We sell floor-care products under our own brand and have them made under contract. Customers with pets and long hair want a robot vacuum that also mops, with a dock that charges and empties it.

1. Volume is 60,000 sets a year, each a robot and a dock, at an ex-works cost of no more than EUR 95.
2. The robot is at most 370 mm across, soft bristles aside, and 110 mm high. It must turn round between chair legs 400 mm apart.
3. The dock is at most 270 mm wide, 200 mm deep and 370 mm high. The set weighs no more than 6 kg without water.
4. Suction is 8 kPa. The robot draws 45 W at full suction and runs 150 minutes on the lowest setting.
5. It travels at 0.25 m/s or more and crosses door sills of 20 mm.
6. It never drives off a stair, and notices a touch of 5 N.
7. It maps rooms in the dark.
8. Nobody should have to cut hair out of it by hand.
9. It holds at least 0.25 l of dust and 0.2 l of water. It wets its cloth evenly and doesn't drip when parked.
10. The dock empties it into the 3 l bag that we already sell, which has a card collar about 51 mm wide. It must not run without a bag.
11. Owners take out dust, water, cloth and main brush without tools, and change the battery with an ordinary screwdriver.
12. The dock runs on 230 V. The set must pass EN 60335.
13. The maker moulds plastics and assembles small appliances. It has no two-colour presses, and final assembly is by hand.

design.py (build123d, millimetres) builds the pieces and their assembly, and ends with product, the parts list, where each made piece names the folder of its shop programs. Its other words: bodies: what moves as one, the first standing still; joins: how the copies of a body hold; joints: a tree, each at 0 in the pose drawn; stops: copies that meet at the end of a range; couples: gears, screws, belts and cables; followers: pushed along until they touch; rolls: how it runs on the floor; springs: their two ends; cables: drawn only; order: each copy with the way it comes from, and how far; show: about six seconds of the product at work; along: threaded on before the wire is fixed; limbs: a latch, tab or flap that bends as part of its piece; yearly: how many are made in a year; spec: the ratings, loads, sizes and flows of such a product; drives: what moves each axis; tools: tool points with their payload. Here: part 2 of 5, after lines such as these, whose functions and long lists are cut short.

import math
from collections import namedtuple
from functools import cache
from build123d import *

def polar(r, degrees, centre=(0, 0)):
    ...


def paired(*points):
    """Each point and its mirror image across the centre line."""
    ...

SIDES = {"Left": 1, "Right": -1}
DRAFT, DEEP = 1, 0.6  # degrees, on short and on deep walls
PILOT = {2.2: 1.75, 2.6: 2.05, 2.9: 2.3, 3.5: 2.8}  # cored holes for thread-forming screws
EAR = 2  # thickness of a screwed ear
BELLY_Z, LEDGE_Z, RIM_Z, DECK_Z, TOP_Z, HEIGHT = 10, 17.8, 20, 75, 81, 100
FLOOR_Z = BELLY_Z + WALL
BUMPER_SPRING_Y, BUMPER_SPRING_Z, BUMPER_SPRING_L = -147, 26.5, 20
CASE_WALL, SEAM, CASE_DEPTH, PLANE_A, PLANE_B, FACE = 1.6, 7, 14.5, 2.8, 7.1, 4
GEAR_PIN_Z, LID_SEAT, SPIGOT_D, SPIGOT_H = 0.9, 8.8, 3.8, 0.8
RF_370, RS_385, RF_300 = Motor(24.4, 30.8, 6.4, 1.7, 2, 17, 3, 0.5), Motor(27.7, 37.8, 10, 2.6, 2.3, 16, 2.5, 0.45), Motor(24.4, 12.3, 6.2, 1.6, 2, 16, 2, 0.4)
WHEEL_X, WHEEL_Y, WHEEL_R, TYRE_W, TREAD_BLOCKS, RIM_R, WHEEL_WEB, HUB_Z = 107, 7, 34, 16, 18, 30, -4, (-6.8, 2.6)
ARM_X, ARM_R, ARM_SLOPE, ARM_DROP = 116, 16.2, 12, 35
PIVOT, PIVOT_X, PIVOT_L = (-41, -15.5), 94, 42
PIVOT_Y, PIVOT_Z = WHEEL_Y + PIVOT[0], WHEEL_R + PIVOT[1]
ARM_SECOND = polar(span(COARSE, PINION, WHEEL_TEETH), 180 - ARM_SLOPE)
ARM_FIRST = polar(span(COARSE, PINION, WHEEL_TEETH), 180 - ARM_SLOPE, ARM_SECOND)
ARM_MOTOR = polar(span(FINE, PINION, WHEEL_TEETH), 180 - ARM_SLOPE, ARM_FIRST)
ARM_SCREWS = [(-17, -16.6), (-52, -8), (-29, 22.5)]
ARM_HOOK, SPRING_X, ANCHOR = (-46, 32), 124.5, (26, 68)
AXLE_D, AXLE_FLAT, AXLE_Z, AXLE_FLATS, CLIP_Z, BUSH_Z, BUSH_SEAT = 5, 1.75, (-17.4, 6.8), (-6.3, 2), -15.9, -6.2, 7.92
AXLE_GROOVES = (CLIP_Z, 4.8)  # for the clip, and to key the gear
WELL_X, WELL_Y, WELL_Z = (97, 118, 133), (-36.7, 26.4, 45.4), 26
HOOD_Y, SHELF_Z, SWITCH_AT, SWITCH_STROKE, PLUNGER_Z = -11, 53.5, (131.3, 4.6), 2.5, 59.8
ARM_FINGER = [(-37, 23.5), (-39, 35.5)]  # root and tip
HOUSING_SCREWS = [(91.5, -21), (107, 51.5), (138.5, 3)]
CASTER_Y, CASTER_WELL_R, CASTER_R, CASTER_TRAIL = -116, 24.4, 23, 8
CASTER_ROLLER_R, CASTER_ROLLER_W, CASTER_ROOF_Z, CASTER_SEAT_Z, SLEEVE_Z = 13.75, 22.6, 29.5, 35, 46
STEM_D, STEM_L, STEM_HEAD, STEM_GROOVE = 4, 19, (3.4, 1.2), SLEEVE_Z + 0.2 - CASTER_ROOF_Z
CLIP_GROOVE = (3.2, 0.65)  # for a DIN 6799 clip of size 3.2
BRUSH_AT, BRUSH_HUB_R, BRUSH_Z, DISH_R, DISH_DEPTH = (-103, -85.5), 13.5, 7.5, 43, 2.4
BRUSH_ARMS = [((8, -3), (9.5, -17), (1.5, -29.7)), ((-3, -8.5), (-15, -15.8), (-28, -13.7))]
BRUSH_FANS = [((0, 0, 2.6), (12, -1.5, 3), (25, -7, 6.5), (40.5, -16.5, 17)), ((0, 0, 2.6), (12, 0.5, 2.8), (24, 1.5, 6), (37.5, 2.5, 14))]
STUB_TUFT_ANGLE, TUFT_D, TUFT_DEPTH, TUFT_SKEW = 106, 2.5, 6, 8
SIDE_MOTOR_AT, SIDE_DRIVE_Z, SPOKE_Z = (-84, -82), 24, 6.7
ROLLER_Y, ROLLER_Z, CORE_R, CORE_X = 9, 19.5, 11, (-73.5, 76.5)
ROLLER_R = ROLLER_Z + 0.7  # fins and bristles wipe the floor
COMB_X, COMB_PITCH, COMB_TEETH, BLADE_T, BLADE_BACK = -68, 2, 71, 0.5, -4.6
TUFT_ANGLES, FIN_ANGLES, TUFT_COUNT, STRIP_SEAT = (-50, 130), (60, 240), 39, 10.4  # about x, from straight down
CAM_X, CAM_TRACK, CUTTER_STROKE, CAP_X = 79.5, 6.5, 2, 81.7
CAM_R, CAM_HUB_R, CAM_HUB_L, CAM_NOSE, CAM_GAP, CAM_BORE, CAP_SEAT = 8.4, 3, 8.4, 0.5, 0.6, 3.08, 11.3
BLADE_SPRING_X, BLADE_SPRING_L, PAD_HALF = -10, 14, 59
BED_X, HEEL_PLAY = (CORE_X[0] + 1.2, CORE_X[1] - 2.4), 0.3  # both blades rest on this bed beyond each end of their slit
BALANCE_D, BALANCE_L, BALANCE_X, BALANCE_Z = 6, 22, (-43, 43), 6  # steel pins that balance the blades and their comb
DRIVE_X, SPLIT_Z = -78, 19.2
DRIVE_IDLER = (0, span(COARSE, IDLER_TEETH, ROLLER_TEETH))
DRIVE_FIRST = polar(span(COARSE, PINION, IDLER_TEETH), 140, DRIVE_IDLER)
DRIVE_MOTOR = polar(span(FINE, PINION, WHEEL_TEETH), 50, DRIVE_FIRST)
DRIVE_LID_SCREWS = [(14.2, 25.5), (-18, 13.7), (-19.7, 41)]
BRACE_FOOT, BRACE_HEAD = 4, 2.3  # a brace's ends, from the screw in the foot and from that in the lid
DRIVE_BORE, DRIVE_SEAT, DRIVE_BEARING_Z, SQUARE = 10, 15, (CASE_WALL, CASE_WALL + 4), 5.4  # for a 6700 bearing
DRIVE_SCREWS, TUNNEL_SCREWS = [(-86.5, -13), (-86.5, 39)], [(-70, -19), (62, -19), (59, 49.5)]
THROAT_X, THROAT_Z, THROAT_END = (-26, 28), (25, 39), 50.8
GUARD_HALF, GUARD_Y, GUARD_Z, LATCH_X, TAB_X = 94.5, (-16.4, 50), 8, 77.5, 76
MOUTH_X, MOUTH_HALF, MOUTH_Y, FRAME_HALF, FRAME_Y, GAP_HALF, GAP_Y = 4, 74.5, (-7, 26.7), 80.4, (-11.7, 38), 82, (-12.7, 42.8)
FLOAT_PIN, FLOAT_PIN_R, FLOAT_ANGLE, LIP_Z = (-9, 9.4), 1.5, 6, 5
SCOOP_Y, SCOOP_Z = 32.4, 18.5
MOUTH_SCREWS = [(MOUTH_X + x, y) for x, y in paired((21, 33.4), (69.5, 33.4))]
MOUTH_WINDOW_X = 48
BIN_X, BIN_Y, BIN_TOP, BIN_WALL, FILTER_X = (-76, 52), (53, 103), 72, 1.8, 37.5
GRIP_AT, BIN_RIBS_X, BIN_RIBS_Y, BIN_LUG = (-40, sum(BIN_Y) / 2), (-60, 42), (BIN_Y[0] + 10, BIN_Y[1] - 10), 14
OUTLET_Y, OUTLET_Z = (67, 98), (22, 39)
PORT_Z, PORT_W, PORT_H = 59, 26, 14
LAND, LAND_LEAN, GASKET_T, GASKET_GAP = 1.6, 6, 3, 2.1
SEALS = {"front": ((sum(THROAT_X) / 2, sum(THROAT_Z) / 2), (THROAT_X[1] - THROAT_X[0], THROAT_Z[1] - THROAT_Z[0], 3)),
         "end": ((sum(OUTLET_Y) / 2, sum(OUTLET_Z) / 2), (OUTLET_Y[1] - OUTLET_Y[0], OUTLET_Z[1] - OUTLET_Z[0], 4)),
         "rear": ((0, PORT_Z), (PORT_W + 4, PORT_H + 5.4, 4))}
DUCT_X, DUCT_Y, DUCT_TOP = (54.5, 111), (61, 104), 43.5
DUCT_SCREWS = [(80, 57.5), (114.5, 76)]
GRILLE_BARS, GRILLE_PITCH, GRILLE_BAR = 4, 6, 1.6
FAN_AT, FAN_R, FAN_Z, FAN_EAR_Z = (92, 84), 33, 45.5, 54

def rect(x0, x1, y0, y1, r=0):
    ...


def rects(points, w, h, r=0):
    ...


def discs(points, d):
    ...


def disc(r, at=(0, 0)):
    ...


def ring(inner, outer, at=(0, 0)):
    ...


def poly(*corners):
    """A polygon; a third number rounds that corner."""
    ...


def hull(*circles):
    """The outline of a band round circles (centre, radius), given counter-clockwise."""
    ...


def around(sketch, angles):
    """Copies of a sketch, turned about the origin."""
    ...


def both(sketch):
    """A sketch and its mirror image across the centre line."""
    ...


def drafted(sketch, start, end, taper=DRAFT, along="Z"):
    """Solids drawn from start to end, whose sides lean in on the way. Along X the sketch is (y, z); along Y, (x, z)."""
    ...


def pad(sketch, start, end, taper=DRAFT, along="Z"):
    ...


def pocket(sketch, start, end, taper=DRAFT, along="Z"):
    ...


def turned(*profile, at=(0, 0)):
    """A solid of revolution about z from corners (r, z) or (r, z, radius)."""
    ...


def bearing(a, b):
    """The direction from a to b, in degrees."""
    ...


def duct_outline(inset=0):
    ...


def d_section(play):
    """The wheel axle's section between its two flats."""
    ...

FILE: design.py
# ---------------------------------------------------------------- gear cases
def across(motor, at, first):
    """A motor's two screws, square to its first gear."""
    return [polar(motor.screws / 2, bearing(at, first) + a, at) for a in (90, -90)]


def tray(outline, screws, pins, motor, at, first):
    """Features of a gear case: tray, pin seats, motor seat and the lid's bosses, whose spigots centre the lid."""
    pad(outline(0) + discs(screws, 7), SEAM, 0)
    pocket(outline(CASE_WALL - 0.1) - discs(screws, 5.6), SEAM, CASE_WALL)
    pad(discs(screws, SPIGOT_D), SEAM, SEAM + SPIGOT_H)
    pocket(discs(screws, PILOT[2.2]), SEAM + SPIGOT_H, 1.2, DEEP)
    pad(discs(pins, 4.4), CASE_WALL - 0.1, PLANE_A - 0.2)
    pocket(discs(pins, 2.04), PLANE_A, GEAR_PIN_Z, 0)
    pocket(disc(motor.boss / 2 + 0.06, at) + discs(across(motor, at, first), motor.thread + 0.3), -1, CASE_WALL + 1, 0)


def lid(outline, screws, pins):
    """Features of a gear case's lid, with seats for the tray's spigots and a lead-in for each pin."""
    seat = PLANE_B + FACE + 0.2
    pad(outline(0) + discs(screws, 7), SEAM, CASE_DEPTH)
    pocket(outline(CASE_WALL - 0.1) - discs(screws, 6.8), SEAM, CASE_DEPTH - CASE_WALL)
    pocket(discs(screws, SPIGOT_D + 0.04), SEAM, SEAM + SPIGOT_H)
    pad(discs(pins, 4.4), CASE_DEPTH - CASE_WALL + 0.1, seat)
    pocket(discs(pins, 2.04), seat, GEAR_PIN_Z + 12.1, 0)
    pocket(discs(pins, 2.7), seat, seat + 0.5, 40)
    pocket(discs(screws, 4.6), CASE_DEPTH + 0.1, LID_SEAT)
    pocket(discs(screws, 2.5), SEAM - 1, LID_SEAT + 1, 0)


def arm_outline(inset):
    return hull(((0, 0), ARM_R - inset), (ARM_MOTOR, ARM_R - inset), (PIVOT, 4.6 - inset))


LUG_END, LID_LUG_END = WELL_X[0] + 0.5 - ARM_X, WELL_X[2] - 0.5 - ARM_X


def arm_case(side):
    with BuildPart() as p:
        tray(arm_outline, ARM_SCREWS, [ARM_FIRST, ARM_SECOND], RF_370, ARM_MOTOR, ARM_FIRST)
        # Motor barrel, pivot lug and the web between them; seat of the axle's bush
        pad(disc(14.4, ARM_MOTOR), 0, PIVOT_X - ARM_X)
        pad(disc(4.2, PIVOT), 0, LUG_END, DEEP)
        pad(hull((polar(3, 105, PIVOT), 0.9), (polar(13.2, 285, ARM_MOTOR), 0.9)), 0, LUG_END + 0.5, DEEP)
        pad(disc(3.6, PIVOT), SEAM, CASE_WALL - 0.1, -DEEP)
        pad(disc(6), 0, BUSH_Z + 0.2)
        pocket(disc(12.3, ARM_MOTOR), 0, PIVOT_X - ARM_X - 1, -DRAFT)
        pocket(disc(1.55, PIVOT), LUG_END, SEAM + 1, -DEEP)
        pocket(disc(BUSH_SEAT / 2), BUSH_Z, CASE_WALL + 1, 0)
        if side < 0:
            mirror(about=Plane.YZ, mode=Mode.REPLACE)
    return p.part


def arm_slope(inset):
    """The lid's face falls toward the rear."""
    return drafted(poly((-90, CASE_DEPTH - inset), (-13, CASE_DEPTH - inset, 120), (20, CASE_DEPTH - inset - 4.4), (20, 30), (-90, 30)), -50, 50, 0, "Y")[0]


def arm_finger():  # presses the drop switch when the wheel hangs
    return hull((ARM_FINGER[0], 2.4), (ARM_FINGER[1], 2))


def arm_lid(side):
    with BuildPart() as p:
        lid(arm_outline, ARM_SCREWS, [ARM_FIRST, ARM_SECOND])
        add(drafted(arm_outline(0.6) & rect(-9, 30, -30, 30), SEAM, CASE_DEPTH - 1, 0)[0] & arm_slope(CASE_WALL))
        add(arm_slope(0), mode=Mode.SUBTRACT)
        pad(hull((ARM_HOOK, 3.4), ((ARM_HOOK[0], ARM_MOTOR[1] + ARM_R + 0.4), 3.4)) - disc(ARM_R - 1, ARM_MOTOR), SEAM, SEAM + 3)
        pocket(disc(1.2, ARM_HOOK), SEAM - 1, SEAM + 4, 0)
        pad(arm_finger(), CASE_DEPTH - CASE_WALL, LID_LUG_END)
        pad(arm_finger() & arm_outline(-0.3) - arm_outline(0.6), CASE_DEPTH - CASE_WALL, SEAM, DEEP)
        pad(disc(3.6, PIVOT), SEAM, LID_LUG_END, DEEP)
        pocket(disc(1.55, PIVOT), LID_LUG_END, SEAM - 1, -DEEP)
        if side < 0:
            mirror(about=Plane.YZ, mode=Mode.REPLACE)
    return p.part


def make_left_arm():
    return arm_case(1)


def make_right_arm():
    return arm_case(-1)


def make_left_arm_lid():
    return arm_lid(1)


def make_right_arm_lid():
    return arm_lid(-1)


def drive_outline(inset):
    return hull(((0, 0), 9.9 - inset), (DRIVE_IDLER, 13.6 - inset), (DRIVE_MOTOR, 14 - inset), (DRIVE_FIRST, 14 - inset))


def make_roller_gear_case():
    foot_y = SPLIT_Z - ROLLER_Z
    feet = [ROLLER_Y - y for _, y in DRIVE_SCREWS]
    with BuildPart() as p:
        tray(drive_outline, DRIVE_LID_SCREWS, [DRIVE_FIRST, DRIVE_IDLER], RS_385, DRIVE_MOTOR, DRIVE_FIRST)
        pad(disc(8.9), CASE_WALL - 0.1, DRIVE_BEARING_Z[1])
        pocket(disc(DRIVE_SEAT / 2 - 0.05), CASE_WALL, SEAM, -0.55)
        pocket(disc(DRIVE_SEAT / 2 - 0.9), -1, CASE_WALL + 1, 0)
        # Feet with open slots, each braced to a boss of the lid
        pad(rect(feet[1] - 4, feet[0] + 4, foot_y, foot_y + EAR) - drive_outline(0.8), SEAM, 0, 0.5)
        for u, (x, y) in zip(feet, DRIVE_LID_SCREWS):
            way = math.copysign(1, u)
            pad(hull(((u - way * BRACE_FOOT, foot_y + EAR / 2), CASE_WALL / 2), ((x + way * BRACE_HEAD, y), CASE_WALL / 2)), SEAM, 0, 0.5)
        pad(rect(feet[1] - 4, feet[0] + 4, foot_y, foot_y + EAR) - drive_outline(-2), SEAM, 12, 0.5)
        pocket(Sketch([face for u in feet for face in rect(u - 1.5, u + 1.5, -3, 3).faces()]), DRIVE_X - DRIVE_SCREWS[0][0] - 1.5, 13, -DEEP)
    return p.part


def make_roller_gear_lid():
    with BuildPart() as p:
        lid(drive_outline, DRIVE_LID_SCREWS, [DRIVE_FIRST, DRIVE_IDLER])
        pad(disc(3.4), CASE_DEPTH - CASE_WALL + 0.1, PLANE_B + FACE + 0.2)
        pocket(disc(1.48), PLANE_B + FACE, CASE_DEPTH + 1, 0)
    return p.part


# ---------------------------------------------------------------- wheels
@cache
def make_wheel():
    """Origin on the tyre's middle plane, z outboard."""
    half, web = TYRE_W / 2, WHEEL_WEB
    with BuildPart() as p:
        add(turned((0, HUB_Z[0]), (4.6, HUB_Z[0]), (4.7, web - 1), (RIM_R - 2, web - 1), (RIM_R - 1.9, -half), (RIM_R - 0.1, -half), (RIM_R, web - 1), (RIM_R + 1, web - 1), (RIM_R + 1, web + 1), (RIM_R, web + 1),
                   (RIM_R - 0.2, half), (RIM_R - 1.8, half), (RIM_R - 2, web + 1), (8.6, web + 1), (8.4, half - 2), (7.1, half - 2), (6.9, web + 1), (4.7, web + 1), (4.6, HUB_Z[1]), (0, HUB_Z[1])))
        pad(around(rect(8.2, RIM_R - 1.6, -0.7, 0.7), range(0, 360, 60)), web + 0.9, web + 5)
        pocket(d_section(-0.03), -half, half, 0)  # pressed on to the axle
    return p.part


def make_tyre():
    half, step = TYRE_W / 2, 360 / TREAD_BLOCKS
    groove = rect(WHEEL_R - 1.6, WHEEL_R + 1, -1.5, 1.5)
    with BuildPart() as p:
        add(turned((RIM_R - 0.5, -half), (WHEEL_R - 0.15, -half, 0.8), (WHEEL_R, 0), (WHEEL_R - 0.15, half, 0.8), (RIM_R - 0.5, half)))
        add(make_wheel(), mode=Mode.SUBTRACT)
        pocket(around(groove, [k * step for k in range(TREAD_BLOCKS)]), 0, half + 1, -DRAFT)
        pocket(around(groove, [(k + 0.5) * step for k in range(TREAD_BLOCKS)]), 0, -half - 1, -DRAFT)
    return p.part


def make_wheel_axle():
    (z0, z1), r = AXLE_Z, AXLE_D / 2
    with BuildPart() as p:
        add(turned((0, z0), (r - 0.3, z0), (r, z0 + 0.3), (r, z1 - 0.3), (r - 0.3, z1), (0, z1)))
        for z in AXLE_GROOVES:
            pocket(ring(CLIP_GROOVE[0] / 2, AXLE_D), z - CLIP_GROOVE[1], z, 0)
        flats = around(rect(-r, r, AXLE_FLAT, r + 1), (0, 180))
        pocket(flats, z0 - 1, AXLE_FLATS[0], 0)
        pocket(flats, AXLE_FLATS[1], z1 + 1, 0)
    return p.part


def hood(inset):
    """The hood over the tyre and the shelf over the arm; with an inset, the room in them."""
    (x0, x1, x2), (_, y1, y2), grow = WELL_X, WELL_Y, 1.9 - inset
    bottom, front, top = WELL_Z - bool(inset), HOOD_Y - bool(inset), 2 * WHEEL_R + 1.5 + grow
    with BuildPart() as p:
        pad(rect(x0 + 0.2 - grow, x1 - 0.2 + grow, front, y2 + grow), bottom, top, DEEP)
        add(drafted(disc(top - WHEEL_R, (WHEEL_Y + 1.4, WHEEL_R)) + rect(front - 1, WHEEL_Y + 1.4, 0, top) + rect(front - 1, 60, 0, WHEEL_R), 80, 140, 0, "X"), mode=Mode.INTERSECT)
        pad(rect(x1 - 3, x2 + grow, -13 * bool(inset), y1 + grow), bottom, SHELF_Z + grow, DEEP)
    return p.part


def housing_room():
    return [hood(1.9), *drafted(rect(WELL_X[1] - 3, WELL_X[2] - 0.2, HOOD_Y - 1.5, -0.4), WELL_Z - 1, SHELF_Z + 2, DEEP)]


def wheel_housing(side):
    (x0, _, x2), y2 = WELL_X, WELL_Y[2]
    with BuildPart() as p:
        add(hood(0))
        # Flange, with rails that shut the pivot pin in
        (ax, ay), (bx, by), (cx, cy) = HOUSING_SCREWS
        ears = rect(ax - 1, x0, ay - 3.4, HOOD_Y + 2) + rect(bx - 3.4, bx + 3.4, y2 + 1, by) + rect(x2 + 1, cx, cy - 3.4, cy + 3.4) + discs(HOUSING_SCREWS, 7)
        rail = poly((x0 - 4, PIVOT_Y - 3.5), (x0, PIVOT_Y - 3.5), (x0, HOOD_Y + 8), (x0 - 2.2, HOOD_Y + 8), (x0 - 2.2, ay), (ax - 3.4, ay - 0.8), (ax - 3.4, ay - 7))
        pad(rail + rect(x2, x2 + 2.6, PIVOT_Y - 3.5, 3) + ears, WELL_Z, WELL_Z + EAR, 0)
        pad(rect(x2 + 0.1, x2 + 1.8, PIVOT_Y - 3, 3), WELL_Z + 1, WELL_Z + 10, DEEP)
        gusset = poly((PIVOT_Y + 4, WELL_Z + 1), (HOOD_Y + 1, WELL_Z + 1), (HOOD_Y + 1, WELL_Z + 10), (HOOD_Y - 9, WELL_Z + 3.1), (PIVOT_Y + 4, WELL_Z + 2.4))
        add(drafted(gusset, x0 - 3, x0 + 1, 0, "X")[0] & drafted(rect(x0 - 2.1, x0, PIVOT_Y, 0), WELL_Z + 1, WELL_Z + 12)[0])
        pad(rects([(x0 - 1.3, PIVOT_Y), (x2 + 1.4, PIVOT_Y)], 2, 2.8), WELL_Z + 0.1, PIVOT_Z + 1.55, DEEP)
        add(housing_room(), mode=Mode.SUBTRACT)
        stop_y, stop_z = polar(ARM_R + 0.03, 90 - ARM_SLOPE, (WHEEL_Y, WHEEL_R))
        pad(rect(WELL_X[1] + 0.6, WELL_X[1] + 4.6, stop_y, stop_y + 2), SHELF_Z + 0.1, stop_z)  # the arm's upper stop
        pad(rects([(SPRING_X, ANCHOR[0] + 0.1)], 9, 3), SHELF_Z + 1.8, ANCHOR[1] + 4, DEEP)
        pocket(rects([(SPRING_X, ANCHOR[0])], 1.2, 5), ANCHOR[1] - 0.6, ANCHOR[1] + 5, -DRAFT)
        pad(rects([SWITCH_AT], 6.4, 8.4) - rects([SWITCH_AT], 3.92, 5.92), SHELF_Z + 1.8, SHELF_Z + 4.8, 0)
        pocket(discs(HOUSING_SCREWS, 3), WELL_Z - 1, WELL_Z + EAR + 1, 0)
        if side < 0:
            mirror(about=Plane.YZ, mode=Mode.REPLACE)
    return p.part


def make_left_wheel_housing():
    return wheel_housing(1)


def make_right_wheel_housing():
    return wheel_housing(-1)


def coil(outer, wire, length):
    with BuildPart() as p:
        pad(ring(outer / 2 - wire, outer / 2), 0, length, 0)
    return p.part


WHEEL_SPRING_FROM = (WHEEL_Y + ARM_HOOK[0] + 3.4, WHEEL_R + ARM_HOOK[1])
WHEEL_SPRING_TO = (ANCHOR[0] - 1.4, ANCHOR[1])
WHEEL_SPRING_L = round(math.dist(WHEEL_SPRING_FROM, WHEEL_SPRING_TO), 1)
WHEEL_COIL, BUMPER_COIL, BLADE_COIL = (7, 0.6, WHEEL_SPRING_L), (5, 0.35, BUMPER_SPRING_L), (4, 0.65, BLADE_SPRING_L)  # outside, wire, fitted length


def make_wheel_spring():
    return coil(*WHEEL_COIL)


def make_bumper_spring():
    return coil(*BUMPER_COIL)


def make_blade_spring():
    return coil(*BLADE_COIL)


# ---------------------------------------------------------------- caster
def caster_dome(inset):
    top = CASTER_ROOF_Z + 1.8 + bool(inset)
    return turned((0, 9 + inset), (CASTER_R - 1.2 - inset, 9 + inset, 5 - inset), (CASTER_R - inset, top), (0, top)) & turned((0, 9 + inset), (CASTER_R - 7 - inset / 2, 9 + inset), (CASTER_R + 0.5 - inset, 16 + inset / 2, 14 - inset), (CASTER_R + 0.5 - inset, top), (0, top))


def caster_bay(grow):
    half = CASTER_ROLLER_W / 2 + 0.9 + grow
    return rect(-half, half, -15, 30) & disc(28 + grow, (0, CASTER_TRAIL + 13.4))


def make_caster_body():
    cheeks = rects(paired((14.6, CASTER_TRAIL)), 5, 6.4)
    with BuildPart() as p:
        add(caster_dome(0))
        add(caster_dome(1.8).cut(*drafted(caster_bay(2), 0, CASTER_ROOF_Z + 3, DEEP), *drafted(cheeks, 0, CASTER_ROLLER_R + 3.2)), mode=Mode.SUBTRACT)
        pad(disc(4.4), CASTER_ROOF_Z + 1, CASTER_SEAT_Z - 0.1)
        pocket(caster_bay(0), 8, CASTER_ROOF_Z, DEEP)
        pocket(disc(1.96), CASTER_ROOF_Z - 1, CASTER_SEAT_Z, 0)
        # The axle snaps past a throat into its seat.
        pocket(disc(1.5, (CASTER_TRAIL, CASTER_ROLLER_R)) + poly((CASTER_TRAIL - 1.9, 8), (CASTER_TRAIL + 1.9, 8), (CASTER_TRAIL + 1.27, CASTER_ROLLER_R - 0.75), (CASTER_TRAIL - 1.27, CASTER_ROLLER_R - 0.75)), -15.2, 15.2, 0, "X")
    return p.part


def make_caster_roller():
    """A barrel, cored from both ends."""
    r, half = CASTER_ROLLER_R, CASTER_ROLLER_W / 2
    with BuildPart() as p:
        add(turned((1.7, -half - 0.4), (3.2, -half - 0.4), (3.4, -1.2), (r - 4, -1.2), (r - 3.8, -half), (r - 2.8, -half), (r + 0.45, 0, 14), (r - 2.8, half), (r - 3.8, half), (r - 4, 1.2), (3.4, 1.2), (3.2, half + 0.4), (1.7, half + 0.4), (1.55, 0)))
    return p.part


def make_caster_stem():
    (head_r, head_t), r, (root, width) = STEM_HEAD, STEM_D / 2, CLIP_GROOVE
    with BuildPart() as p:
        add(turned((0, -head_t), (head_r, -head_t, 0.3), (head_r, 0), (r, 0), (r, STEM_L, 0.3), (0, STEM_L)))
        pocket(ring(root / 2, STEM_D), STEM_GROOVE, STEM_GROOVE + width, 0)
    return p.part


# ---------------------------------------------------------------- side brush
def brush_arm(k):
    return Edge.make_three_point_arc(*[(x, y, BRUSH_Z) for x, y in BRUSH_ARMS[k]])


def tuft_seats():
    """Where each tuft leaves the hub: the two arms, whose sockets are skewed to stay inside their curve, then the stub."""
    ends = [(brush_arm(k) @ 1, (brush_arm(k) % 1).rotate(Axis.Z, TUFT_SKEW)) for k in range(2)] + [(Vector(*polar(BRUSH_HUB_R - 0.2, STUB_TUFT_ANGLE), BRUSH_Z), Vector(*polar(1, STUB_TUFT_ANGLE)))]
    return [Plane(at, x_dir=way, z_dir=(0, 0, 1)) for at, way in ends]


@cache
def make_side_brush_hub():
    """The rigid core: it takes the square shaft and the screw, and six spokes key the rubber to it"""
    with BuildPart() as p:
        add(turned((3.2, 3.6), (4.9, 3.6), (5, SPOKE_Z), (4.9, 13.6), (1.7, 13.6), (1.7, 6.2), (3.1, 6.2)))
        pad(around(rect(4.5, 8, -1.2, 1.2), range(STUB_TUFT_ANGLE % 60 - 30, 360, 60)), SPOKE_Z, SPOKE_Z - 1.4, 0)
        pocket(rects([(0, 0)], 5.1, 5.1, 0.4), 7.8, 14, -DEEP)
    return p.part


def brush_inserts():
    """The hub and the three tufts, as they lie in the mould."""
    return [make_side_brush_hub(), *[tuft.moved(seat.location) for tuft, seat in zip((make_leading_tuft(), make_trailing_tuft(), make_stub_tuft()), tuft_seats())]]


def make_side_brush():
    """Rubber, moulded over the hub and the roots of the tufts."""
    r = BRUSH_HUB_R
    with BuildPart() as p:
        add(turned((4.5, 3.6), (5.6, 3.6), (r - 2.5, 4.4, 4), (r, BRUSH_Z), (r - 0.1, 12), (r - 1.8, 12), (r - 2, BRUSH_Z + 1.6), (4.5, BRUSH_Z + 0.3)))
        for k in range(2):
            path = brush_arm(k)
            add(Solid.sweep(Face(Wire.make_circle(2.2, Plane(path @ 0, z_dir=path % 0))), path))
        stub = tuft_seats()[2]
        add(Solid.make_cylinder(2.2, TUFT_DEPTH + 1.4, Plane(stub.origin - stub.x_dir * 0.6, z_dir=-stub.x_dir)))
        add(make_side_brush_hub(), mode=Mode.SUBTRACT)
        add([Solid.make_cylinder(TUFT_D / 2, TUFT_DEPTH + 0.8, Plane(seat.origin + seat.x_dir, z_dir=-seat.x_dir)) for seat in tuft_seats()], mode=Mode.SUBTRACT)
    return p.part


def bristle_fan(line, strands=8):
    """A bundle of bristles that spreads and dips to the floor, from its root along +x."""
    def edge(f, first=0):
        ways = [bearing(line[max(k - 1, 0)], line[min(k + 1, len(line) - 1)]) + 90 for k in range(len(line))]
        return [polar(f * w, a, (x, y)) for (x, y, w), a in zip(line, ways)][first:]

    with BuildPart() as p:
        with BuildSketch():
            with BuildLine():
                Spline(edge(-0.5))
                Spline(edge(0.5))
                tips = [edge(-0.5)[-1]]
                for k in range(1, strands):
                    f = k / strands - 0.5
                    tips += [edge(f - 0.018)[-1], edge(f)[-2], edge(f + 0.018)[-1]]
                Polyline(*tips, edge(0.5)[-1])
                Line(edge(-0.5)[0], edge(0.5)[0])
            make_face()
        extrude(amount=0.9, both=True)
        dip = math.degrees(math.asin((BRUSH_Z - 0.9) / p.part.bounding_box().max.X))
        add(p.part.rotate(Axis.Y, dip).moved(Pos(0.2, 0, 0)).rotate(Axis.Z, -TUFT_SKEW), mode=Mode.REPLACE)
        pad(disc(TUFT_D / 2), 0.2 - TUFT_DEPTH, 0.8, 0, "X")
    return p.part


def make_leading_tuft():
    return bristle_fan(BRUSH_FANS[0])


def make_trailing_tuft():
    return bristle_fan(BRUSH_FANS[1])


def make_stub_tuft():
    with BuildPart() as p:
        pad(disc(TUFT_D / 2), 0.2 - TUFT_DEPTH, 0.3, 0, "X")
        pad(disc(TUFT_D / 2), 0.3, 3, -18, "X")
    return p.part


# ---------------------------------------------------------------- roller and cutter, drawn about the roller's axis
COMB_END = COMB_X + COMB_PITCH * (COMB_TEETH - 1)
STRIP_X, BLADE_TIP, BEVEL, WELD_Y = (COMB_X - 1.5, COMB_END + 1.5), -CORE_R - 0.9, 25, CORE_R - 1.15


def half_core(way):
    """Features of one half of the hollow core: way is 1 for the back, -1 for the comb."""
    x0, x1 = CORE_X
    pad(disc(CORE_R), x0, x1, 0, "X")
    add(drafted(rect(x0, x1, -CORE_R - 1, CORE_R + 1), 0, way * (CORE_R + 1)), mode=Mode.INTERSECT)
    add(drafted(disc(CORE_R - 2.2), x0, x1, 0, "X")[0] & drafted(rect(x0 + 2.2, x1 - 2.2, -CORE_R, CORE_R), 0, way * CORE_R)[0], mode=Mode.SUBTRACT)
    seats = [a - 90 for a in TUFT_ANGLES + FIN_ANGLES if way * math.cos(math.radians(a)) < 0]
    pocket(around(rect(STRIP_SEAT, CORE_R + 1, -5, 5), seats), STRIP_X[0] - 0.2, STRIP_X[1] + 0.2, 0, "X")
    half = SQUARE / 2
    pad(poly((x0 + 0.5, 0), (x0 + 0.5, way * half), (x0 - 2.2, way * half), (x0 - 5.8, way * (half - 0.65)), (x0 - 5.8, 0)), -half, half, 0, "Y")  # square drive end


def weld_step(half):
    return rect(CORE_X[0] + 2.2, CORE_X[1] - 2.2, -half, half)


def shaft_hole():
    """The shaft's seat in the roller's back, and the hollow over it."""
    x1 = CORE_X[1]
    return drafted(disc(1.48), x1 - 9.5, x1 + 30, 0, "X") + drafted(rect(-1.4, 1.4, 3.2, CORE_R - 2.4), x1 - 9.5, x1 + 30, -DEEP, "X")


def make_roller_back():
    with BuildPart() as p:
        half_core(1)
        pad(weld_step(WELD_Y) - weld_step(CORE_R - 2.2), 0, -1.2, 0)  # tongues for the weld
        pad(rects([(x, 0) for x in (-56, -30, 30, 56)], 1.6, 3), BLADE_BACK + 0.15, CORE_R - 1.8, -DEEP)  # fingers that keep the blades down
        pad(rects([(BLADE_SPRING_X - 0.8, 0)], 1.6, 5), -3, CORE_R - 2, -DEEP)
        pad(rects([(BLADE_SPRING_X + 3, way * 2.9) for way in (-1, 1)], 7, 1.2), -2, CORE_R - 2.2, -DEEP)
        for x in BALANCE_X:  # troughs for the balance pins
            pad(rects([(x, 0)], BALANCE_L + 3, BALANCE_D + 2.4), BALANCE_Z, CORE_R - 1.8, -DEEP)
            pocket(disc(BALANCE_D / 2 + 0.05, (0, BALANCE_Z)), x - BALANCE_L / 2 - 0.4, x + BALANCE_L / 2 + 0.4, 0, "X")
        pad(rect(CORE_X[1] - 11, CORE_X[1], -3, 3), 0, -3, 0)  # seat of the shaft
        pad(rect(CORE_X[1] - 11, CORE_X[1] - 1, -3, 3), 0, CORE_R - 1.8, -DEEP)
        add(shaft_hole(), mode=Mode.SUBTRACT)
    return p.part


def make_roller_comb():
    x0, x1 = CORE_X
    with BuildPart() as p:
        half_core(-1)
        pocket(weld_step(WELD_Y), 0.1, -1.3, 0)
        pad(rect(x0 + 1, x1 - 1, -3.2, 2), -5.2, -CORE_R + 1.4, -DEEP)  # the blades' guide
        pad(poly((-5.6, -9), (-5.55, -9.7), (-2.6, -CORE_R - 0.05), (2.6, -CORE_R - 0.05), (5.55, -9.7), (5.6, -9)), *STRIP_X, 0, "X")
        rib = disc(CORE_R + 1.3) & poly((-5.5, -9), (5.5, -9), (5.2, -14), (-5.2, -14))
        add([solid.moved(Pos(COMB_PITCH * k, 0, 0)) for solid in drafted(rib - disc(CORE_R - 0.5), COMB_X - 0.5, COMB_X + 0.5, 0, "X") for k in range(COMB_TEETH)])
        pocket(rect(COMB_X - 0.8, COMB_END + 0.8, -0.58, 0.58), -CORE_R + 2, -14, -DEEP)
        pocket(rect(*BED_X, -0.58, 0.58), -CORE_R + 2, 1, -DEEP)
        pocket(rect(-PAD_HALF - 0.1, PAD_HALF + 0.1, -1.55, 0), -8.2, -4, -DEEP)
        pocket(rect(x1 - 3, x1 + 1, -0.58, 0.58), -CAM_TRACK - 1.7, 1, -DEEP)
        pocket(rect(x1 - 3, x1 + 1, -3.1, 3.1), -3.1, 1, -DEEP)
    return p.part


def blade_teeth(first, count):
    """Corners along a blade's toothed edge."""
    root, tip = -CORE_R + 1.6, BLADE_TIP
    return [c for k in range(count) for x in [first + COMB_PITCH * k] for c in ((x - 0.6, root), (x - 0.35, tip), (x + 0.35, tip), (x + 0.6, root))]


def blade_corners(sliding):
    floor, heel = -CORE_R + 2.05, BED_X[0] + HEEL_PLAY + CUTTER_STROKE * sliding
    teeth = blade_teeth(COMB_X + COMB_PITCH * sliding, COMB_TEETH - sliding)
    edge = [(teeth[0][0], floor), *teeth[1:-1], (teeth[-1][0], floor)]
    if not sliding:
        return [(heel, BLADE_BACK), (heel, floor), *edge, (CORE_X[1] - 2.5, floor), (CORE_X[1] - 2.5, BLADE_BACK)]
    seat = BLADE_SPRING_X + BLADE_SPRING_L
    nose = [(CORE_X[1] - 2.5, floor), (CORE_X[1] - 2.5, -CAM_TRACK - 1.5), (CAM_X - 1, -CAM_TRACK - 1.5), (CAM_X, -CAM_TRACK), (CAM_X - 1.2, BLADE_BACK)]
    tab = [(seat + 4, BLADE_BACK), (seat + 4, 2.4), (seat, 2.4), (seat, 1.2), (seat - 3, 1.2), (seat - 3, -1.2), (seat, -1.2), (seat, BLADE_BACK)]
    return [(heel, BLADE_BACK), (heel, floor), *edge, *nose, *tab]


def blade(sliding):
    """Lies flat, z across its thickness; the teeth are bevelled away from the face that shears."""
    tip, run = BLADE_TIP, BLADE_T / math.tan(math.radians(BEVEL))
    shear, back = (BLADE_T, 0) if sliding else (0, BLADE_T)
    with BuildPart() as p:
        pad(poly(*blade_corners(sliding)), 0, BLADE_T, 0)
        pocket(poly((tip, shear), (tip + run, back), (tip, back)), -100, 100, 0, "X")
    return p.part


def make_fixed_blade():
    return blade(0)


def make_sliding_blade():
    return blade(1)


def make_blade_pad():  # presses the blades together
    return flat(rect(-PAD_HALF, PAD_HALF, -8.2, -5.2), 1.5)


def cam_body():
    """A greased swash face; z runs along the roller from the cam's back."""
    rise = CUTTER_STROKE / 2 / CAM_TRACK
    mid = CAM_X - CUTTER_STROKE / 2 - CAP_X + CAM_GAP
    with BuildPart() as p:
        pad(disc(CAM_R), 0, -6, DEEP)
        pocket(poly((-10, mid + 10 * rise), (10, mid - 10 * rise), (10, -8), (-10, -8)), -10, 10, 0, "X")
    return p.part


def cam_nose():
    """Leads the blade spring's thrust into the bearing's inner ring, and keeps the cam off the cap."""
    return drafted(disc(2.6), CAM_HUB_L, CAM_HUB_L + CAM_NOSE, 45)[0]


def make_cutter_cam():
    with BuildPart() as p:
        add(cam_body())
        pad(disc(CAM_HUB_R), 0, CAM_HUB_L, 0)
        add(cam_nose())
        pocket(disc(CAM_BORE / 2), -7, 10, 0)
    return p.part


def make_roller_cap():
    """Holds the one-way clutch and the bearing; z runs outboard from the cam's back."""
    with BuildPart() as p:
        pad(rects([(0, 0)], 13.8, 13.8, 3), 0, 12.4, DEEP)
        add(turned((8.9, -4.8), (10.2, -4.8), (10.3, 0), (10.3, 1.5), (6, 1.5), (6, 0), (8.8, 0)))
        pocket(disc(5.02), -1, 8, DEEP)
        pocket(disc(3.5), 7, CAP_SEAT, DEEP)
        pocket(disc(2.6), 10, 13, 0)
    return p.part

def make_roller_fin():
    """A bowed rubber fin on its foot; z points away from the axis."""
    x0, x1 = STRIP_X
    with BuildPart() as p:
        pad(rect(x0, x1, -3.4, 3.4), 0, 1.2, 0)
        with BuildSketch() as bow:
            with BuildLine():
                for y in (-0.6, 0.6):
                    ThreePointArc((x0 + 0.5, y + 2.2), ((x0 + x1) / 2, y - 2.2), (x1 - 0.5, y + 2.2))
                for x in (x0 + 0.5, x1 - 0.5):
                    Line((x, 1.6), (x, 2.8))
            make_face()
        pad(bow.sketch, 1.2, ROLLER_R - STRIP_SEAT)
    return p.part


def make_bristle_strip():
    """Tufts lean one way at the ends and the other way in the middle, so that their tips form a shallow V."""
    x0, x1 = STRIP_X
    with BuildPart() as p:
        pad(rect(x0, x1, -2.6, 2.6), 0, 1.2, 0)
        tufts = []
        for k in range(TUFT_COUNT):
            f = k / (TUFT_COUNT - 1)
            lean = math.radians(30 - 56 * math.sin(math.pi * f))
            reach = -(STRIP_SEAT + 0.7) * math.cos(lean) + math.sqrt((ROLLER_R - 0.2) ** 2 - ((STRIP_SEAT + 0.7) * math.sin(lean)) ** 2)
            tufts.append(Solid.make_cone(1.1, 1.65, reach, Plane((x0 + 2 + f * (x1 - x0 - 4), -1.2 * math.sin(lean), 0.7), z_dir=(0, -math.sin(lean), math.cos(lean)))))
        add(tufts)
    return p.part


# ---------------------------------------------------------------- roller housing, guard and mouth
def tunnel(inset):
    """The roller's housing as one solid; with an inset, the room in it."""
    grow, bottom = 2 - inset, FLOOR_Z - bool(inset)
    r, x0, x1 = ROLLER_R + 1 + grow, CORE_X[0] - 1.5 - grow, CAP_X + 2 + grow
    low = rect(x0, x1, ROLLER_Y - r, ROLLER_Y + 15) + rect(MOUTH_X - GAP_HALF - 2.4 - grow, MOUTH_X + GAP_HALF + 2.4 + grow, ROLLER_Y + 13 - 0.75 * grow, GAP_Y[1] - 0.8 + grow)  # the step clears the gear case
    chute = rect(THROAT_X[0] - grow, THROAT_X[1] + grow, SCOOP_Y + 3 - 12 * grow, THROAT_END - 1.4 * inset)
    behind_scoop = rect(x0, x1, ROLLER_Y + 10, SCOOP_Y + 1 + grow)
    with BuildPart() as p:
        pad(disc(r, (ROLLER_Y, SPLIT_Z)), x0 - 1, x1 + 1, 0, "X")
        add(drafted(rect(x0, x1, -30, 40), SPLIT_Z, 50, DEEP), mode=Mode.INTERSECT)
        if inset:
            pad(rect(x0, x1, ROLLER_Y - r, ROLLER_Y + r), SPLIT_Z, bottom, -DEEP)
            pad(low, SPLIT_Z - 2, bottom, -DEEP)
            pad(chute, THROAT_Z[0] - 2, bottom, -DEEP)
            pad(behind_scoop, THROAT_Z[0] - 1, bottom, -DEEP)
            pad(behind_scoop & rect(THROAT_X[0] + 0.6, THROAT_X[1] - 0.6, -99, 99), THROAT_Z[0] + 3, THROAT_Z[0] - 1, -DEEP)
        else:
            pad(low + chute, SPLIT_Z, bottom, DEEP)
            pad(behind_scoop, SPLIT_Z, THROAT_Z[0] + 1, DEEP)
            pad(chute & rect(-99, 99, ROLLER_Y + 3, 99), SPLIT_Z, THROAT_Z[1] + 2.3, DEEP)
    return p.part


def cap_seat(grow):
    return rect(CAP_X + 2.5, CAP_X + 12.5, ROLLER_Y - 7.1 - grow, ROLLER_Y + 7.1 + grow)


def end_notches():
    """From below, for the roller's cap and for the drive's hub."""
    return (drafted(rect(CAP_X - 1, CAP_X + 14, ROLLER_Y - 7, ROLLER_Y + 7), ROLLER_Z + 6.95, FLOOR_Z - 1, -DEEP)
            + drafted(rect(CORE_X[0] - 4, CORE_X[0], ROLLER_Y - 5.8, ROLLER_Y + 5.8), ROLLER_Z + 5.8, FLOOR_Z - 1, -DEEP))


def throat():
    return drafted(rect(THROAT_X[0] + 0.6, THROAT_X[1] - 0.6, THROAT_Z[0] + 0.3, THROAT_Z[1] - 0.3, 2), ROLLER_Y + 4, THROAT_END + 30, -DEEP, "Y")


@cache
def make_roller_housing():
    with BuildPart() as p:
        add(tunnel(0))
        pad(cap_seat(2), SPLIT_Z, ROLLER_Z + 9)
        pad(cap_seat(2), SPLIT_Z, FLOOR_Z)
        pad(Sketch([hull(((x, y), 3.4), ((x, y + math.copysign(4, -y)), 3.4)).face() for x, y in TUNNEL_SCREWS]), SPLIT_Z, SPLIT_Z + EAR, 0)
        pad(rect(TUNNEL_SCREWS[2][0] - 3.4, TUNNEL_SCREWS[2][0] + 3.4, 40, 46), SPLIT_Z - 0.1, SPLIT_Z + EAR, 0)
        pad(rects([(x, ROLLER_Y - 22) for x, _ in TUNNEL_SCREWS[:2]], 6.8, 4), SPLIT_Z, SPLIT_Z + EAR, 0)
        add(tunnel(2), mode=Mode.SUBTRACT)
        add(end_notches() + throat(), mode=Mode.SUBTRACT)
        add(gasket_room("front"), mode=Mode.SUBTRACT)
        pocket(discs(TUNNEL_SCREWS, 3), SPLIT_Z - 1, SPLIT_Z + EAR + 1, 0)
    return p.part


LATCH_TOP = 22


def latch_wide(section, side):
    """A section drawn across the width of one latch, with draft on its ends."""
    foot = rects([(side * LATCH_X, GUARD_Y[1])], 19.6, 20)
    return drafted(section, -100, 100, 0, "X")[0] & drafted(foot, BELLY_Z, 30, DEEP)[0].fuse(*drafted(foot, BELLY_Z, 0, DEEP))


def float_seats():
    """Of the mouth's pins: the guard holds them from below, the chassis from above."""
    return rects([(MOUTH_X, FLOAT_PIN[0])], 2 * (GAP_HALF + 2.2), 2 * FLOAT_PIN_R + 0.2)


@cache
def make_guard():
    (y0, y1), gap = GUARD_Y, (MOUTH_X - GAP_HALF, MOUTH_X + GAP_HALF)
    with BuildPart() as p:
        pad(rect(-GUARD_HALF, GUARD_HALF, y0, y1, 1.5) - both(rect(LATCH_X - 10.8, LATCH_X + 10.8, y1 - 4.2, y1 + 1)), BELLY_Z, GUARD_Z, 6)
        pad(rects([(gap[0] - 2.4, 12.5), (gap[1] + 2.4, 12.5)], 2.4, 53, 1.1), GUARD_Z + 0.1, GUARD_Z - 1.4, 12)  # skids
        pad(rects([(gap[0] - 1.3, FLOAT_PIN[0]), (gap[1] + 1.3, FLOAT_PIN[0])], 3.4, 6), GUARD_Z + 0.1, GUARD_Z - 1.3, 12)  # saddles under the mouth's pins
        pocket(rect(*gap, *GAP_Y), GUARD_Z - 2, BELLY_Z + 1, 0)
        pocket(float_seats(), FLOAT_PIN[1] - FLOAT_PIN_R - 0.05, BELLY_Z + 1, 0)
        pocket(rect(DRIVE_X - CASE_DEPTH - 0.5, gap[0] + 1, ROLLER_Y - 4, ROLLER_Y + 4), BELLY_Z - 0.6, BELLY_Z + 1, 0)  # room for the gear case
        pad(rect(gap[1] + 1.4, GUARD_HALF - 2, ROLLER_Y - 4, ROLLER_Y + 4), BELLY_Z - 0.1, ROLLER_Z - 7)  # bears the roller's cap
        pocket(rect(gap[1] + 3, GUARD_HALF - 3.6, ROLLER_Y - 2.4, ROLLER_Y + 2.4), ROLLER_Z - 6.9, BELLY_Z)
        # Two tabs hook over the chassis in front; two sprung latches snap in behind.
        tab = poly((y0, BELLY_Z), (y0 + 1.8, BELLY_Z), (y0 + 1.7, FLOOR_Z + 1.7), (y0 - 1.4, FLOOR_Z + 1.7), (y0 - 1.4, FLOOR_Z + 0.1), (y0, FLOOR_Z + 0.1))
        bow = poly((y1 - 5.6, BELLY_Z - 0.1), (y1 - 4.2, BELLY_Z - 0.1), (y1 - 3.9, LATCH_TOP - 1.2, 0.8), (y1 - 1.6, LATCH_TOP - 1.2, 0.8), (y1 - 1.2, GUARD_Z), (y1, GUARD_Z), (y1, BELLY_Z), (y1 - 0.4, LATCH_TOP, 2), (y1 - 5.1, LATCH_TOP, 2))
        barb = poly((y1 - 0.4, FLOOR_Z + 0.1), (y1 + 1.3, FLOOR_Z + 0.1), (y1 + 1.3, FLOOR_Z + 0.6), (y1 - 0.4, FLOOR_Z + 4))
        for side in SIDES.values():
            pad(tab, side * TAB_X, side * (TAB_X + 6), 0, "X")
            add(latch_wide(bow, side))
            for way in (-1, 1):
                pad(barb, side * LATCH_X + way * 5.6, side * LATCH_X + way * 9, 0, "X")
        pad(rects(paired((LATCH_X, y1 + 0.9)), 10, 3.2, 1.2), BELLY_Z - 0.4, GUARD_Z, 0)  # finger tabs
    return p.part


@cache
def make_mouth_frame():
    (y0, y1), (pin_y, pin_z), bar = FRAME_Y, FLOAT_PIN, LIP_Z + 1
    x0, x1 = MOUTH_X - FRAME_HALF, MOUTH_X + FRAME_HALF
    with BuildPart() as p:
        # The side rails are ramps that lift the mouth over a sill; the front bar stands high, and lets coarse dirt in.
        pad(poly((y0, pin_z + 1), (y0, GUARD_Z), (y0 + 2.6, bar), (MOUTH_Y[0], bar), (6, 2.4), (y1, 2.4), (y1, bar + 2), (MOUTH_Y[1], bar + 2), (MOUTH_Y[1] - 3, bar), (3, bar), (-5, pin_z + 1)), x0, x1, 0, "X")
        add(drafted(rect(x0, x1, y0, y1), bar, 0)[0].fuse(*drafted(rect(x0, x1, y0, y1), bar, FLOOR_Z)), mode=Mode.INTERSECT)
        left, right = MOUTH_X + MOUTH_HALF, MOUTH_X - MOUTH_HALF
        pocket(rect(right, left, *MOUTH_Y), bar, 0, -DRAFT)
        pocket(poly((MOUTH_Y[0], bar), (MOUTH_Y[1] + 2.5, bar), (MOUTH_Y[1] + 2.5, 11), (MOUTH_Y[0] - 3.6, 11), (MOUTH_Y[0], bar + 0.6)), right, left, 0, "X")
        pocket(rect(x0 + 3.7, x1 - 3.7, MOUTH_Y[1] - 7.5, y1 + 1), bar, 0, -DRAFT)
        # A scoop carries the lip's slope on, up to the throat
        scoop = poly((MOUTH_Y[1] + 0.7, bar), (SCOOP_Y + 0.1, bar), (SCOOP_Y - 0.1, SCOOP_Z), (SCOOP_Y - 1.4, SCOOP_Z), (SCOOP_Y - 2.1, 11.5))
        add(drafted(scoop, x0, x1, 0, "X")[0] & drafted(rect(CORE_X[0] - 0.8, CAP_X + 1.3, y0, y1), bar, SCOOP_Z + 1, DEEP)[0])
        pad(discs(MOUTH_SCREWS, 4.8), FLOOR_Z, bar + 1.9, -DEEP)
        pocket(discs(MOUTH_SCREWS, PILOT[2.2]), bar, FLOOR_Z + 1, DEEP)
        # Pivot pins on stout cheeks in front, and lugs behind that rest on the guard
        for x, way in ((x0, -1), (x1, 1)):
            pad(rect(x + way * 1.3, x - way * 1.2, pin_y - 2.3, pin_y + 2.3), pin_z - 1.8, pin_z + 2)
            pad(disc(FLOAT_PIN_R, FLOAT_PIN), x - way, x + way * 3.5, 0, "X")
            lug = [(-2.2, bar + 1.9), (-0.1, bar + 1.9), (-0.1, BELLY_Z), (3.4, BELLY_Z), (3.35, BELLY_Z + 1.6), (-2.1, BELLY_Z + 1.6)]
            add(drafted(poly(*[(x + way * u, z) for u, z in lug]), y1 - 6, y1, 0, "Y")[0] & drafted(rect(x - 9, x + 9, y1 - 5, y1 - 1), bar, FLOOR_Z)[0])
    return p.part


def make_mouth_strip():
    half = FRAME_HALF - 3.9
    windows = [(MOUTH_X + x, y) for x, y in paired((MOUTH_WINDOW_X, 33))]
    with BuildPart() as p:
        pad(poly((MOUTH_Y[1], LIP_Z + 0.15), (MOUTH_Y[1], 3.2), (MOUTH_Y[1] + 1.6, 2), (FRAME_Y[1] - 0.8, 2), (FRAME_Y[1], 3.2), (FRAME_Y[1], LIP_Z + 0.15)), MOUTH_X - half, MOUTH_X + half, 0, "X")
        pocket(rects(windows, 20.6, 6.4), 1, LIP_Z + 1, 0)
        pocket(rects([(x, y + 0.6) for x, y in windows], 22.4, 9.4, 0.6), 1, 2.3, 0)
        pad(discs(MOUTH_SCREWS, 4.5), LIP_Z, LIP_Z + 1, 0)  # collars, so that the screws clamp past the soft lip
        pocket(discs(MOUTH_SCREWS, 4.7), 1, 3.9, 0)
        pocket(discs(MOUTH_SCREWS, 2.5), 1, LIP_Z + 2, 0)
    return p.part


def make_mouth_lip():
    half, y = FRAME_HALF - 3.9, MOUTH_Y[1]
    with BuildPart() as p:
        pad(poly((y - 6.7, 0.6), (y - 6.1, 0.4), (y - 0.3, LIP_Z), (GAP_Y[1] - 0.5, LIP_Z), (GAP_Y[1] - 0.5, LIP_Z + 1), (y - 0.6, LIP_Z + 1), (y - 6.7, 1.2)), MOUTH_X - half, MOUTH_X + half, 0, "X")
        pocket(discs(MOUTH_SCREWS, 4.7), 0, 8, 0)
    return p.part


# ---------------------------------------------------------------- bin and air way
def flat(outline, thickness):
    """A piece cut from sheet."""
    with BuildPart() as p:
        pad(outline, 0, thickness, 0)
    return p.part


def frame(w, h, width):
    return rects([(0, 0)], w + 2 * width, h + 2 * width, 2 + width) - rects([(0, 0)], w, h, 2)


def bin_outline(inset=0):
    """At the bin's floor; it widens upward."""
    return rect(BIN_X[0] + inset, BIN_X[1] - inset, BIN_Y[0] + inset, BIN_Y[1] - inset, 4 - inset)


def bin_lean(z):
    return (z - FLOOR_Z) * math.tan(math.radians(DEEP))


def bin_windows():
    """Inlet, emptying port and outlet, by the way that each one faces."""
    return {"-Y": drafted(rect(*THROAT_X, *THROAT_Z, 2), BIN_Y[0] - 30, BIN_Y[0] + 2.4, 0, "Y"),
            "+Y": drafted(rects([(0, PORT_Z)], PORT_W, PORT_H, 2), BIN_Y[1] + 30, BIN_Y[1] - 2.4, 0, "Y"),
            "+X": drafted(rect(*OUTLET_Y, *OUTLET_Z, 2), BIN_X[1] + 30, BIN_X[1] - 2.4, 0, "X")}


def beside_land(face, start, end):
    """A slab parallel to one of the bin's lands, between two distances from it."""
    w, h, width = SEALS[face][1]
    return drafted(rects([(0, 0)], w + 2 * width + 10, 80), start, end, 0)[0].moved(on_land(face))


def gasket_room(face):
    """What the seat opposite a land leaves free."""
    return beside_land(face, -6, GASKET_GAP)


def bin_land(face):
    middle, opening = SEALS[face]
    wall, way, along = {"front": (BIN_Y[0], -1, "Y"), "rear": (BIN_Y[1], 1, "Y"), "end": (BIN_X[1], 1, "X")}[face]
    return drafted(frame(*opening).moved(Pos(*middle)) & rect(-200, 200, 0, BIN_TOP), wall - way * 0.5, wall + way * 5, 0, along)[0] & beside_land(face, -8, 0)


@cache
def make_bin():
    with BuildPart() as p:
        pad(bin_outline(), FLOOR_Z, BIN_TOP, -DEEP)
        pad(rects([GRIP_AT], 9, BIN_Y[1] - BIN_Y[0] + 2 * bin_lean(BIN_TOP) + 2.4), BIN_TOP, BIN_TOP - BIN_LUG, DEEP)  # lugs for the lid's hooks
        add([bin_land(face) for face in SEALS])
        pocket(bin_outline(BIN_WALL), FLOOR_Z + BIN_WALL, BIN_TOP + 1, -DEEP)
        # Rails for the filters
        rails = rects([(FILTER_X - 4.2, y) for y in (BIN_Y[0] + 2.4, BIN_Y[1] - 2.4)], 1.2, 3) + rects([(FILTER_X + 12.6, y) for y in (BIN_Y[0] + 2.4, BIN_Y[1] - 2.4)], 4, 3)
        pad(rails & bin_outline(0.9), BIN_TOP - 6, FLOOR_Z + 1, -0.5)
        add([window for window, in bin_windows().values()], mode=Mode.SUBTRACT)
    return p.part


def bin_hooks(section):
    """A section (outward from the bin's rim, z) drawn across each of the lid's two hooks, with draft on its ends."""
    x, middle = GRIP_AT
    rims = [(way, middle + way * (BIN_Y[1] - middle + bin_lean(BIN_TOP))) for way in (-1, 1)]
    return [drafted(poly(*[(edge + way * u, z) for u, z in section]), x - 5, x + 5, 0, "X")[0] & drafted(rects([(x, edge)], 8, 12), BIN_TOP, BIN_TOP - BIN_LUG - 3)[0] for way, edge in rims]


def make_bin_lid():
    lean = bin_lean(BIN_TOP)
    with BuildPart() as p:
        pad(bin_outline(-lean), BIN_TOP, BIN_TOP + 2)
        pad(bin_outline(BIN_WALL - lean + 0.1) - bin_outline(BIN_WALL - lean + 1.5), BIN_TOP, BIN_TOP - 3.6)
        # The filter's top edge seats on a rib, as its sides do on the rails.
        pad(bin_outline(BIN_WALL - lean + 0.1) & rect(FILTER_X + 10.6, BIN_X[1], *BIN_Y), BIN_TOP, BIN_TOP - 5.9)
        # A scoop against the rear wall lets the dock draw from the bin's floor.
        rear = BIN_Y[1] - BIN_WALL + lean - 0.15
        pad(rect(-17.2, 17.2, rear - 14, rear, 1) - rect(-15, 15, rear - 11.8, rear + 3, 1), BIN_TOP, FLOOR_Z + BIN_WALL + 10, DEEP)
        # Two long hooks snap under the bin's lugs, at 0.9 % of strain.
        (x, middle), under = GRIP_AT, BIN_TOP - BIN_LUG - 0.1
        for way in (-1, 1):
            edge = middle + way * (BIN_Y[1] - middle + lean)
            pad(rect(x - 7, x + 7, edge - way, edge + way * 2.6), BIN_TOP, BIN_TOP + 2)
            pocket(rect(x - 4.2, x + 4.2, edge + way * 0.1, edge + way * 1.3), BIN_TOP, BIN_TOP + 3, -DRAFT)
        add(bin_hooks([(1.3, BIN_TOP), (2.6, BIN_TOP), (2.4, under - 2.6), (1.5, under - 2.6), (0.2, under - 0.5), (0.2, under), (1.15, under)]))
        # Two finger wells either side of a grip
        pad(rects([GRIP_AT], 44, 32, 4), BIN_TOP, BIN_TOP - 6, 3)
        pocket(rects([(GRIP_AT[0], GRIP_AT[1] + way * 7.7) for way in (-1, 1)], 40.6, 13, 2.4), BIN_TOP + 2.1, BIN_TOP - 4.2, 3)
    return p.part


def make_inlet_gasket():
    return flat(frame(*SEALS["front"][1]), GASKET_T)


def make_outlet_gasket():
    return flat(frame(*SEALS["end"][1]), GASKET_T)


def make_port_gasket():
    return flat(frame(*SEALS["rear"][1]), GASKET_T)


def make_inlet_flap():
    return flat(rects([(0, 1)], THROAT_X[1] - THROAT_X[0] + 3, THROAT_Z[1] - THROAT_Z[0] + 6, 2), 0.5)


def make_port_flap():
    return flat(rects([(0, 0.6)], PORT_W + 3, PORT_H + 3.6, 2), 1)


FILTER_W, FILTER_H = BIN_Y[1] - BIN_Y[0] - 2 * BIN_WALL - 0.2, BIN_TOP - FLOOR_Z - BIN_WALL - 3.8


def make_foam_filter():
    return flat(rects([(0, 0)], FILTER_W, FILTER_H, 1), 3)


def make_fine_filter():
    with BuildPart() as p:
        pad(rects([(0, 0)], FILTER_W, FILTER_H) - rects([(0, 0)], FILTER_W - 4, FILTER_H - 4), 0, 10, 0)
        folds = [((FILTER_W - 3) * (k / 24 - 0.5), 1 + 7 * (k % 2)) for k in range(25)]
        pad(poly(*folds, *[(x, z + 1.4) for x, z in folds[::-1]]), 1 - FILTER_H / 2, FILTER_H / 2 - 1, 0, "Y")
    return p.part


def duct_mouth():
    return drafted(rect(DUCT_X[0] - 1, DUCT_X[0] + 6, *OUTLET_Y), RIM_Z, OUTLET_Z[1], DEEP)


def make_fan_duct():
    with BuildPart() as p:
        pad(duct_outline(), RIM_Z, DUCT_TOP, DEEP)
        pad(Sketch([hull((at, 3.4), (polar(3, a, at), 3.4)).face() for at, a in zip(DUCT_SCREWS, (90, 180))]), RIM_Z, RIM_Z + EAR, 0)
        pocket(rect(DUCT_X[0] + 3.8, DUCT_X[1] - 1.8, DUCT_Y[0] + 1.8, DUCT_Y[1] - 1.8, 2.2), RIM_Z, DUCT_TOP - 2, DEEP)
        add(duct_mouth(), mode=Mode.SUBTRACT)
        add(gasket_room("end"), mode=Mode.SUBTRACT)
        bars = [(FAN_AT[0], FAN_AT[1] + GRILLE_PITCH * (k - (GRILLE_BARS - 1) / 2)) for k in range(GRILLE_BARS)]
        pocket(disc(15, FAN_AT) - rects(bars, 2 * FAN_R, GRILLE_BAR), DUCT_TOP, DUCT_TOP - 3)  # a grille keeps fingers from the impeller while the bin is out
        pocket(discs(DUCT_SCREWS, 3), RIM_Z - 1, RIM_Z + EAR + 1, 0)
    return p.part


def make_battery_pad():
    return flat(rects([(0, 0)], 30, 60, 2), 2.5)


def make_fan_seal():
    return flat(ring(15, 19.5), 3)


def make_exhaust_foam():
    return flat(rects([(0, 0)], 24, 22, 2), 8)


def port_outline(grow):
    return rects([(0, PORT_Z)], PORT_W + 5 + 2 * grow, PORT_H + 5.4 + 2 * grow, 2 + grow)
